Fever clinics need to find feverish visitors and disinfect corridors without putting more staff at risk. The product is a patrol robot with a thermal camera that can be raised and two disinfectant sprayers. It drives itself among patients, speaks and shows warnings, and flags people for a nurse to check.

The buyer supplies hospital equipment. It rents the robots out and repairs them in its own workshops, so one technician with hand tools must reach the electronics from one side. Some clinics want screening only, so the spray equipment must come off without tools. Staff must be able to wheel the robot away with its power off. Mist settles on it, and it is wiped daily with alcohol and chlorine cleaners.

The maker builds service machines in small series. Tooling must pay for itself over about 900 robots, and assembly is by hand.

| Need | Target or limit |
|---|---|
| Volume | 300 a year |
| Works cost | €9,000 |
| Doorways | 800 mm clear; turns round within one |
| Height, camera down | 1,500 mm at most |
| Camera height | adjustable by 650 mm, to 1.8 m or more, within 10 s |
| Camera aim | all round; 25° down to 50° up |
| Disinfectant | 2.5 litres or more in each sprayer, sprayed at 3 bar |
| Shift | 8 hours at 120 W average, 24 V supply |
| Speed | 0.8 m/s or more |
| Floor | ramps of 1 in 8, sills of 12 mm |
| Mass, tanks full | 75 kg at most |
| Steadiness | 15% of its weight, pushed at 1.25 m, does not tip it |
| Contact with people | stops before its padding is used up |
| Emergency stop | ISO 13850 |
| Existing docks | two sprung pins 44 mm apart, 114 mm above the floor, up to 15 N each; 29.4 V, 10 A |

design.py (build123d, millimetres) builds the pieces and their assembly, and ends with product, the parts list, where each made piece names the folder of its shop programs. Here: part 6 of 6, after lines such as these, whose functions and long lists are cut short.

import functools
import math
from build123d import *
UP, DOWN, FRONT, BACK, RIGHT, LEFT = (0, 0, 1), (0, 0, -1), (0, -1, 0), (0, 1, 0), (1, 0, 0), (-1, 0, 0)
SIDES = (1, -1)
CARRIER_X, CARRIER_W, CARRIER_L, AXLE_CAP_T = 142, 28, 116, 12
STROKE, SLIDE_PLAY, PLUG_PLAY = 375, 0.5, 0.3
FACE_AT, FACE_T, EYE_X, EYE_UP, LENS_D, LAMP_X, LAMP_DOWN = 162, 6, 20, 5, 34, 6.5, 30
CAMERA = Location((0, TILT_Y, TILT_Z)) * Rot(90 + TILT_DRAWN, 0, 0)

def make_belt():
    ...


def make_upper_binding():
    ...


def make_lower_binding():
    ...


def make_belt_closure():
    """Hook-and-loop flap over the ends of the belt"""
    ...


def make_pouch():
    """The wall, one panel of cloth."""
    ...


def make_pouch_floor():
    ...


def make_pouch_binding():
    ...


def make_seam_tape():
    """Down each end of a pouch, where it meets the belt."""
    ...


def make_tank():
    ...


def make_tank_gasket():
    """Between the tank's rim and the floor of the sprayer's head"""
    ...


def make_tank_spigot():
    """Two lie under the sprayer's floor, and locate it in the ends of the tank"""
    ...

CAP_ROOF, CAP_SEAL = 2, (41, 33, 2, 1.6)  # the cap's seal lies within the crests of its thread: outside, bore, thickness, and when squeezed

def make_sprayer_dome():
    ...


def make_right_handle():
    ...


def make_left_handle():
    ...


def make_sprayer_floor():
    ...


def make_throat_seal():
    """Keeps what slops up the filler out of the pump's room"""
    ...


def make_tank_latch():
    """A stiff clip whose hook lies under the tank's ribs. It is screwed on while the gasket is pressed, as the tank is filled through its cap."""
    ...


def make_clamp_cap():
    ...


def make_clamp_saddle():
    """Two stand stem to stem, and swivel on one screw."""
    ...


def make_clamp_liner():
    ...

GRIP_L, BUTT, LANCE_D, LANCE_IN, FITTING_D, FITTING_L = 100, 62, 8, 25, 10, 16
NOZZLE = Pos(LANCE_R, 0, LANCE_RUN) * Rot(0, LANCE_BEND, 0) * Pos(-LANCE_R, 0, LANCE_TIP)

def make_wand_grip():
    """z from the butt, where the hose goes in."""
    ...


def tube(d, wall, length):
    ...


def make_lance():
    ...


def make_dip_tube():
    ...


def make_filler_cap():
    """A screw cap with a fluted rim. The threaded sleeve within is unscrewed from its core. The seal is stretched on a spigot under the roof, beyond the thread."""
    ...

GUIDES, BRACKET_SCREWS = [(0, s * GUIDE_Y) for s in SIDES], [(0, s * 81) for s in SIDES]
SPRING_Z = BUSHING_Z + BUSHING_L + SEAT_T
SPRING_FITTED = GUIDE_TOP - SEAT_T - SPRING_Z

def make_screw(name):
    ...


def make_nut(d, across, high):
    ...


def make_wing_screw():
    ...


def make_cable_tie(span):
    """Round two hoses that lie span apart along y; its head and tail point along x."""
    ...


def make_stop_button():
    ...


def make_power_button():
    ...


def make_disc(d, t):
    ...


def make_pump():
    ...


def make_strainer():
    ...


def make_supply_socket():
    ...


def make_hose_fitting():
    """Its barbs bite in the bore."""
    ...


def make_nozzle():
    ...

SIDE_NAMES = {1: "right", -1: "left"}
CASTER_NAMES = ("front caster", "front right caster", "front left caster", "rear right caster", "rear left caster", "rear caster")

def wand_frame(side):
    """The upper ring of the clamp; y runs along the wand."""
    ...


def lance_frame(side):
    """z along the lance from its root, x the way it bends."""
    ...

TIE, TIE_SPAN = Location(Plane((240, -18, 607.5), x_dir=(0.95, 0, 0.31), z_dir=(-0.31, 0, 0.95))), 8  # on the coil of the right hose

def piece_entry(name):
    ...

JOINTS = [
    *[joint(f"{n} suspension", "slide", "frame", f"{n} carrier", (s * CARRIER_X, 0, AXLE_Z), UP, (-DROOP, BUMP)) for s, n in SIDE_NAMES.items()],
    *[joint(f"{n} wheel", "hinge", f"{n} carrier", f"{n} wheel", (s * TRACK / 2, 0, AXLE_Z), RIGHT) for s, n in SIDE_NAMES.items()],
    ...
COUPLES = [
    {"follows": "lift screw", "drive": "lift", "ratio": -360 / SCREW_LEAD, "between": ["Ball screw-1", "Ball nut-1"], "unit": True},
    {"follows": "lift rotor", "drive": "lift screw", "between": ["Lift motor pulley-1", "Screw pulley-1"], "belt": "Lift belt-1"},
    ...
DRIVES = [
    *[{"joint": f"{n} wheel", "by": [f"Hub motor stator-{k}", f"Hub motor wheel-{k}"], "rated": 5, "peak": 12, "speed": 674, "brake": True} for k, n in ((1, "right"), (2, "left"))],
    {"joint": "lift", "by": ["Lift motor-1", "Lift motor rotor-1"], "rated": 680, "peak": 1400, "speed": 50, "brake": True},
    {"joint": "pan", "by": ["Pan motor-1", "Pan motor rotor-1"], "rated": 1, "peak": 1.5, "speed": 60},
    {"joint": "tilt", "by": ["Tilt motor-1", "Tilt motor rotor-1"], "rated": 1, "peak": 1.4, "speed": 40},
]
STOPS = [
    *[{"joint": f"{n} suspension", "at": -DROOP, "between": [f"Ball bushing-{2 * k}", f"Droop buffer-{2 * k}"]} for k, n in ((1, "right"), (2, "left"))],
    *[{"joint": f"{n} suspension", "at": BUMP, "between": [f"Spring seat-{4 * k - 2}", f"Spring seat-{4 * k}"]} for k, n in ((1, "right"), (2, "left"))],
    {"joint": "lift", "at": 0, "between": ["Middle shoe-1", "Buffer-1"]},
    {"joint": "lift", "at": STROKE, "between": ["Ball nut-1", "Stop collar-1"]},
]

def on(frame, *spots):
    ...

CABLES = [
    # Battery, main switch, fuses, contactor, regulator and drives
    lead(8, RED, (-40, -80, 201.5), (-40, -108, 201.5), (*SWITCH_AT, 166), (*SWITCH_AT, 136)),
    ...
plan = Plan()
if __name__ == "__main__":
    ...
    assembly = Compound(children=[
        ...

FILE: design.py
        *plan.copies("Emergency stop button", make_stop_button()),  # Emergency stop button
        *plan.copies("Nut M22", make_nut(22, 26, 4)),  # Nut M22
        *plan.copies("Power button", make_power_button()),  # Power button
        *plan.copies("Nut M19", make_nut(19, 22, 3)),  # Nut M19
        *plan.copies("Belt", make_belt()),  # Belt
        *plan.copies("Upper binding", make_upper_binding()),  # Upper binding
        *plan.copies("Lower binding", make_lower_binding()),  # Lower binding
        *plan.copies("Belt closure", make_belt_closure()),  # Belt closure
        *plan.copies("Pouch", make_pouch()),  # Pouch
        *plan.copies("Pouch floor", make_pouch_floor()),  # Pouch floor
        *plan.copies("Pouch binding", make_pouch_binding()),  # Pouch binding
        *plan.copies("Seam tape", make_seam_tape()),  # Seam tape
        *plan.copies("Sprayer floor", make_sprayer_floor()),  # Sprayer floor
        *plan.copies("Pump", make_pump()),  # Pump
        *plan.copies("Dip tube", make_dip_tube()),  # Dip tube
        *plan.copies("Strainer", make_strainer()),  # Strainer
        *plan.copies("Throat seal", make_throat_seal()),  # Throat seal
        *plan.copies("Sprayer dome", make_sprayer_dome()),  # Sprayer dome
        *plan.copies("Supply socket", make_supply_socket()),  # Supply socket
        *plan.copies("Nut M8", make_nut(8, 13, 4)),  # Nut M8
        *plan.copies("Sealing washer M3", tube(7, 1.9, 0.5)),  # Sealing washer M3
        *plan.copies("Tapping screw 2.9x9.5", make_screw("Tapping screw 2.9x9.5")),  # Tapping screw 2.9x9.5
        *plan.copies("Right handle", make_right_handle()),  # Right handle
        *plan.copies("Left handle", make_left_handle()),  # Left handle
        *plan.copies("Spray button", make_disc(12, 10).translate((0, 0, -8))),  # Spray button
        *plan.copies("Tank gasket", make_tank_gasket()),  # Tank gasket
        *plan.copies("Tank spigot", make_tank_spigot()),  # Tank spigot
        *plan.copies("Tank", make_tank()),  # Tank
        *plan.copies("Tank latch", make_tank_latch()),  # Tank latch
        *plan.copies("Cap seal", tube(CAP_SEAL[0], (CAP_SEAL[0] - CAP_SEAL[1]) / 2, CAP_SEAL[2])),  # Cap seal
        *plan.copies("Filler cap", make_filler_cap()),  # Filler cap
        *plan.copies("Clamp liner", make_clamp_liner()),  # Clamp liner
        *plan.copies("Clamp cap", make_clamp_cap()),  # Clamp cap
        *plan.copies("Clamp saddle", make_clamp_saddle()),  # Clamp saddle
        *plan.copies("Cap screw M3x16", make_screw("Cap screw M3x16")),  # Cap screw M3x16
        *plan.copies("Wing screw", make_wing_screw()),  # Wing screw

        *plan.copies("Nut M3", make_nut(3, 5.5, 2.4)),  # Nut M3
        *plan.copies("Cap screw M4x16", make_screw("Cap screw M4x16")),  # Cap screw M4x16
        *plan.copies("Wand grip", make_wand_grip()),  # Wand grip
        *plan.copies("Hose fitting", make_hose_fitting()),  # Hose fitting
        *plan.copies("Lance", make_lance()),  # Lance
        *plan.copies("Nozzle", make_nozzle()),  # Nozzle
        *plan.copies("Cable tie", make_cable_tie(TIE_SPAN)),  # Cable tie
    ])

    product = {
        "name": "AIMBOT hospital disinfection and temperature robot",
        "yearly": 300,
        "pieces": {name: piece_entry(name) for name in plan.places},
        "bodies": plan.bodies,
        "joins": plan.joins,
        "joints": JOINTS,
        "couples": COUPLES,
        "drives": DRIVES,
        "stops": STOPS,
        "springs": [{"copy": f"Wheel spring-{k}", "from": [f"{SIDE_NAMES[s]} carrier", [s * CARRIER_X, y, SPRING_Z]], "to": ["frame", [s * CARRIER_X, y, SPRING_Z + SPRING_FITTED]]}
                    for k, (s, y) in enumerate(((s, y) for s in SIDES for _, y in GUIDES), 1)],
        "rolls": {"along": list(FRONT), "wheels": [["right wheel", "Hub motor wheel-1"], ["left wheel", "Hub motor wheel-2"], *[[f"{n} wheel", f"Caster wheel-{k}"] for k, n in enumerate(CASTER_NAMES, 1)]]},
        "tools": [{"on": "Camera face-1", "at": list((CAMERA * Pos(0, 0, FACE_AT + FACE_T - 1.5)).position), "payload_kg": 0}],
        "carries": [{"on": [f"Tank-{k}"], "newtons": 30} for k in (1, 2)],
        "cables": CABLES,
        "order": plan.open[0],
        "show": [{"move": {"roll": 500}, "seconds": 1.5}, {"move": {"lift": STROKE, "tilt": -22}, "seconds": 2}, {"move": {"pan": 120}, "seconds": 1}, {"move": {"pan": -120, "tilt": 30}, "seconds": 1.5},
                 {"light": True, "seconds": 0.5}, {"move": {"lift": 0, "pan": 0, "tilt": 0, "roll": 0}, "seconds": 2}],
        "spec": {"grams": 54000, "size": [710, 570, 1300], "volts": 24, "watts": 120, "run_hours": 8,
                 # Each flow starts in its tank and runs through dip tube, pump and hose; only the wand is listed
                 "flows": [{"of": "water", "bar": 3, "bore": 0.35, "in": on(wand_frame(s), (0, 36 - BUTT, 0))[0], "out": on(lance_frame(s) * NOZZLE, (0, 0, 12))[0]} for s in SIDES]},
    }
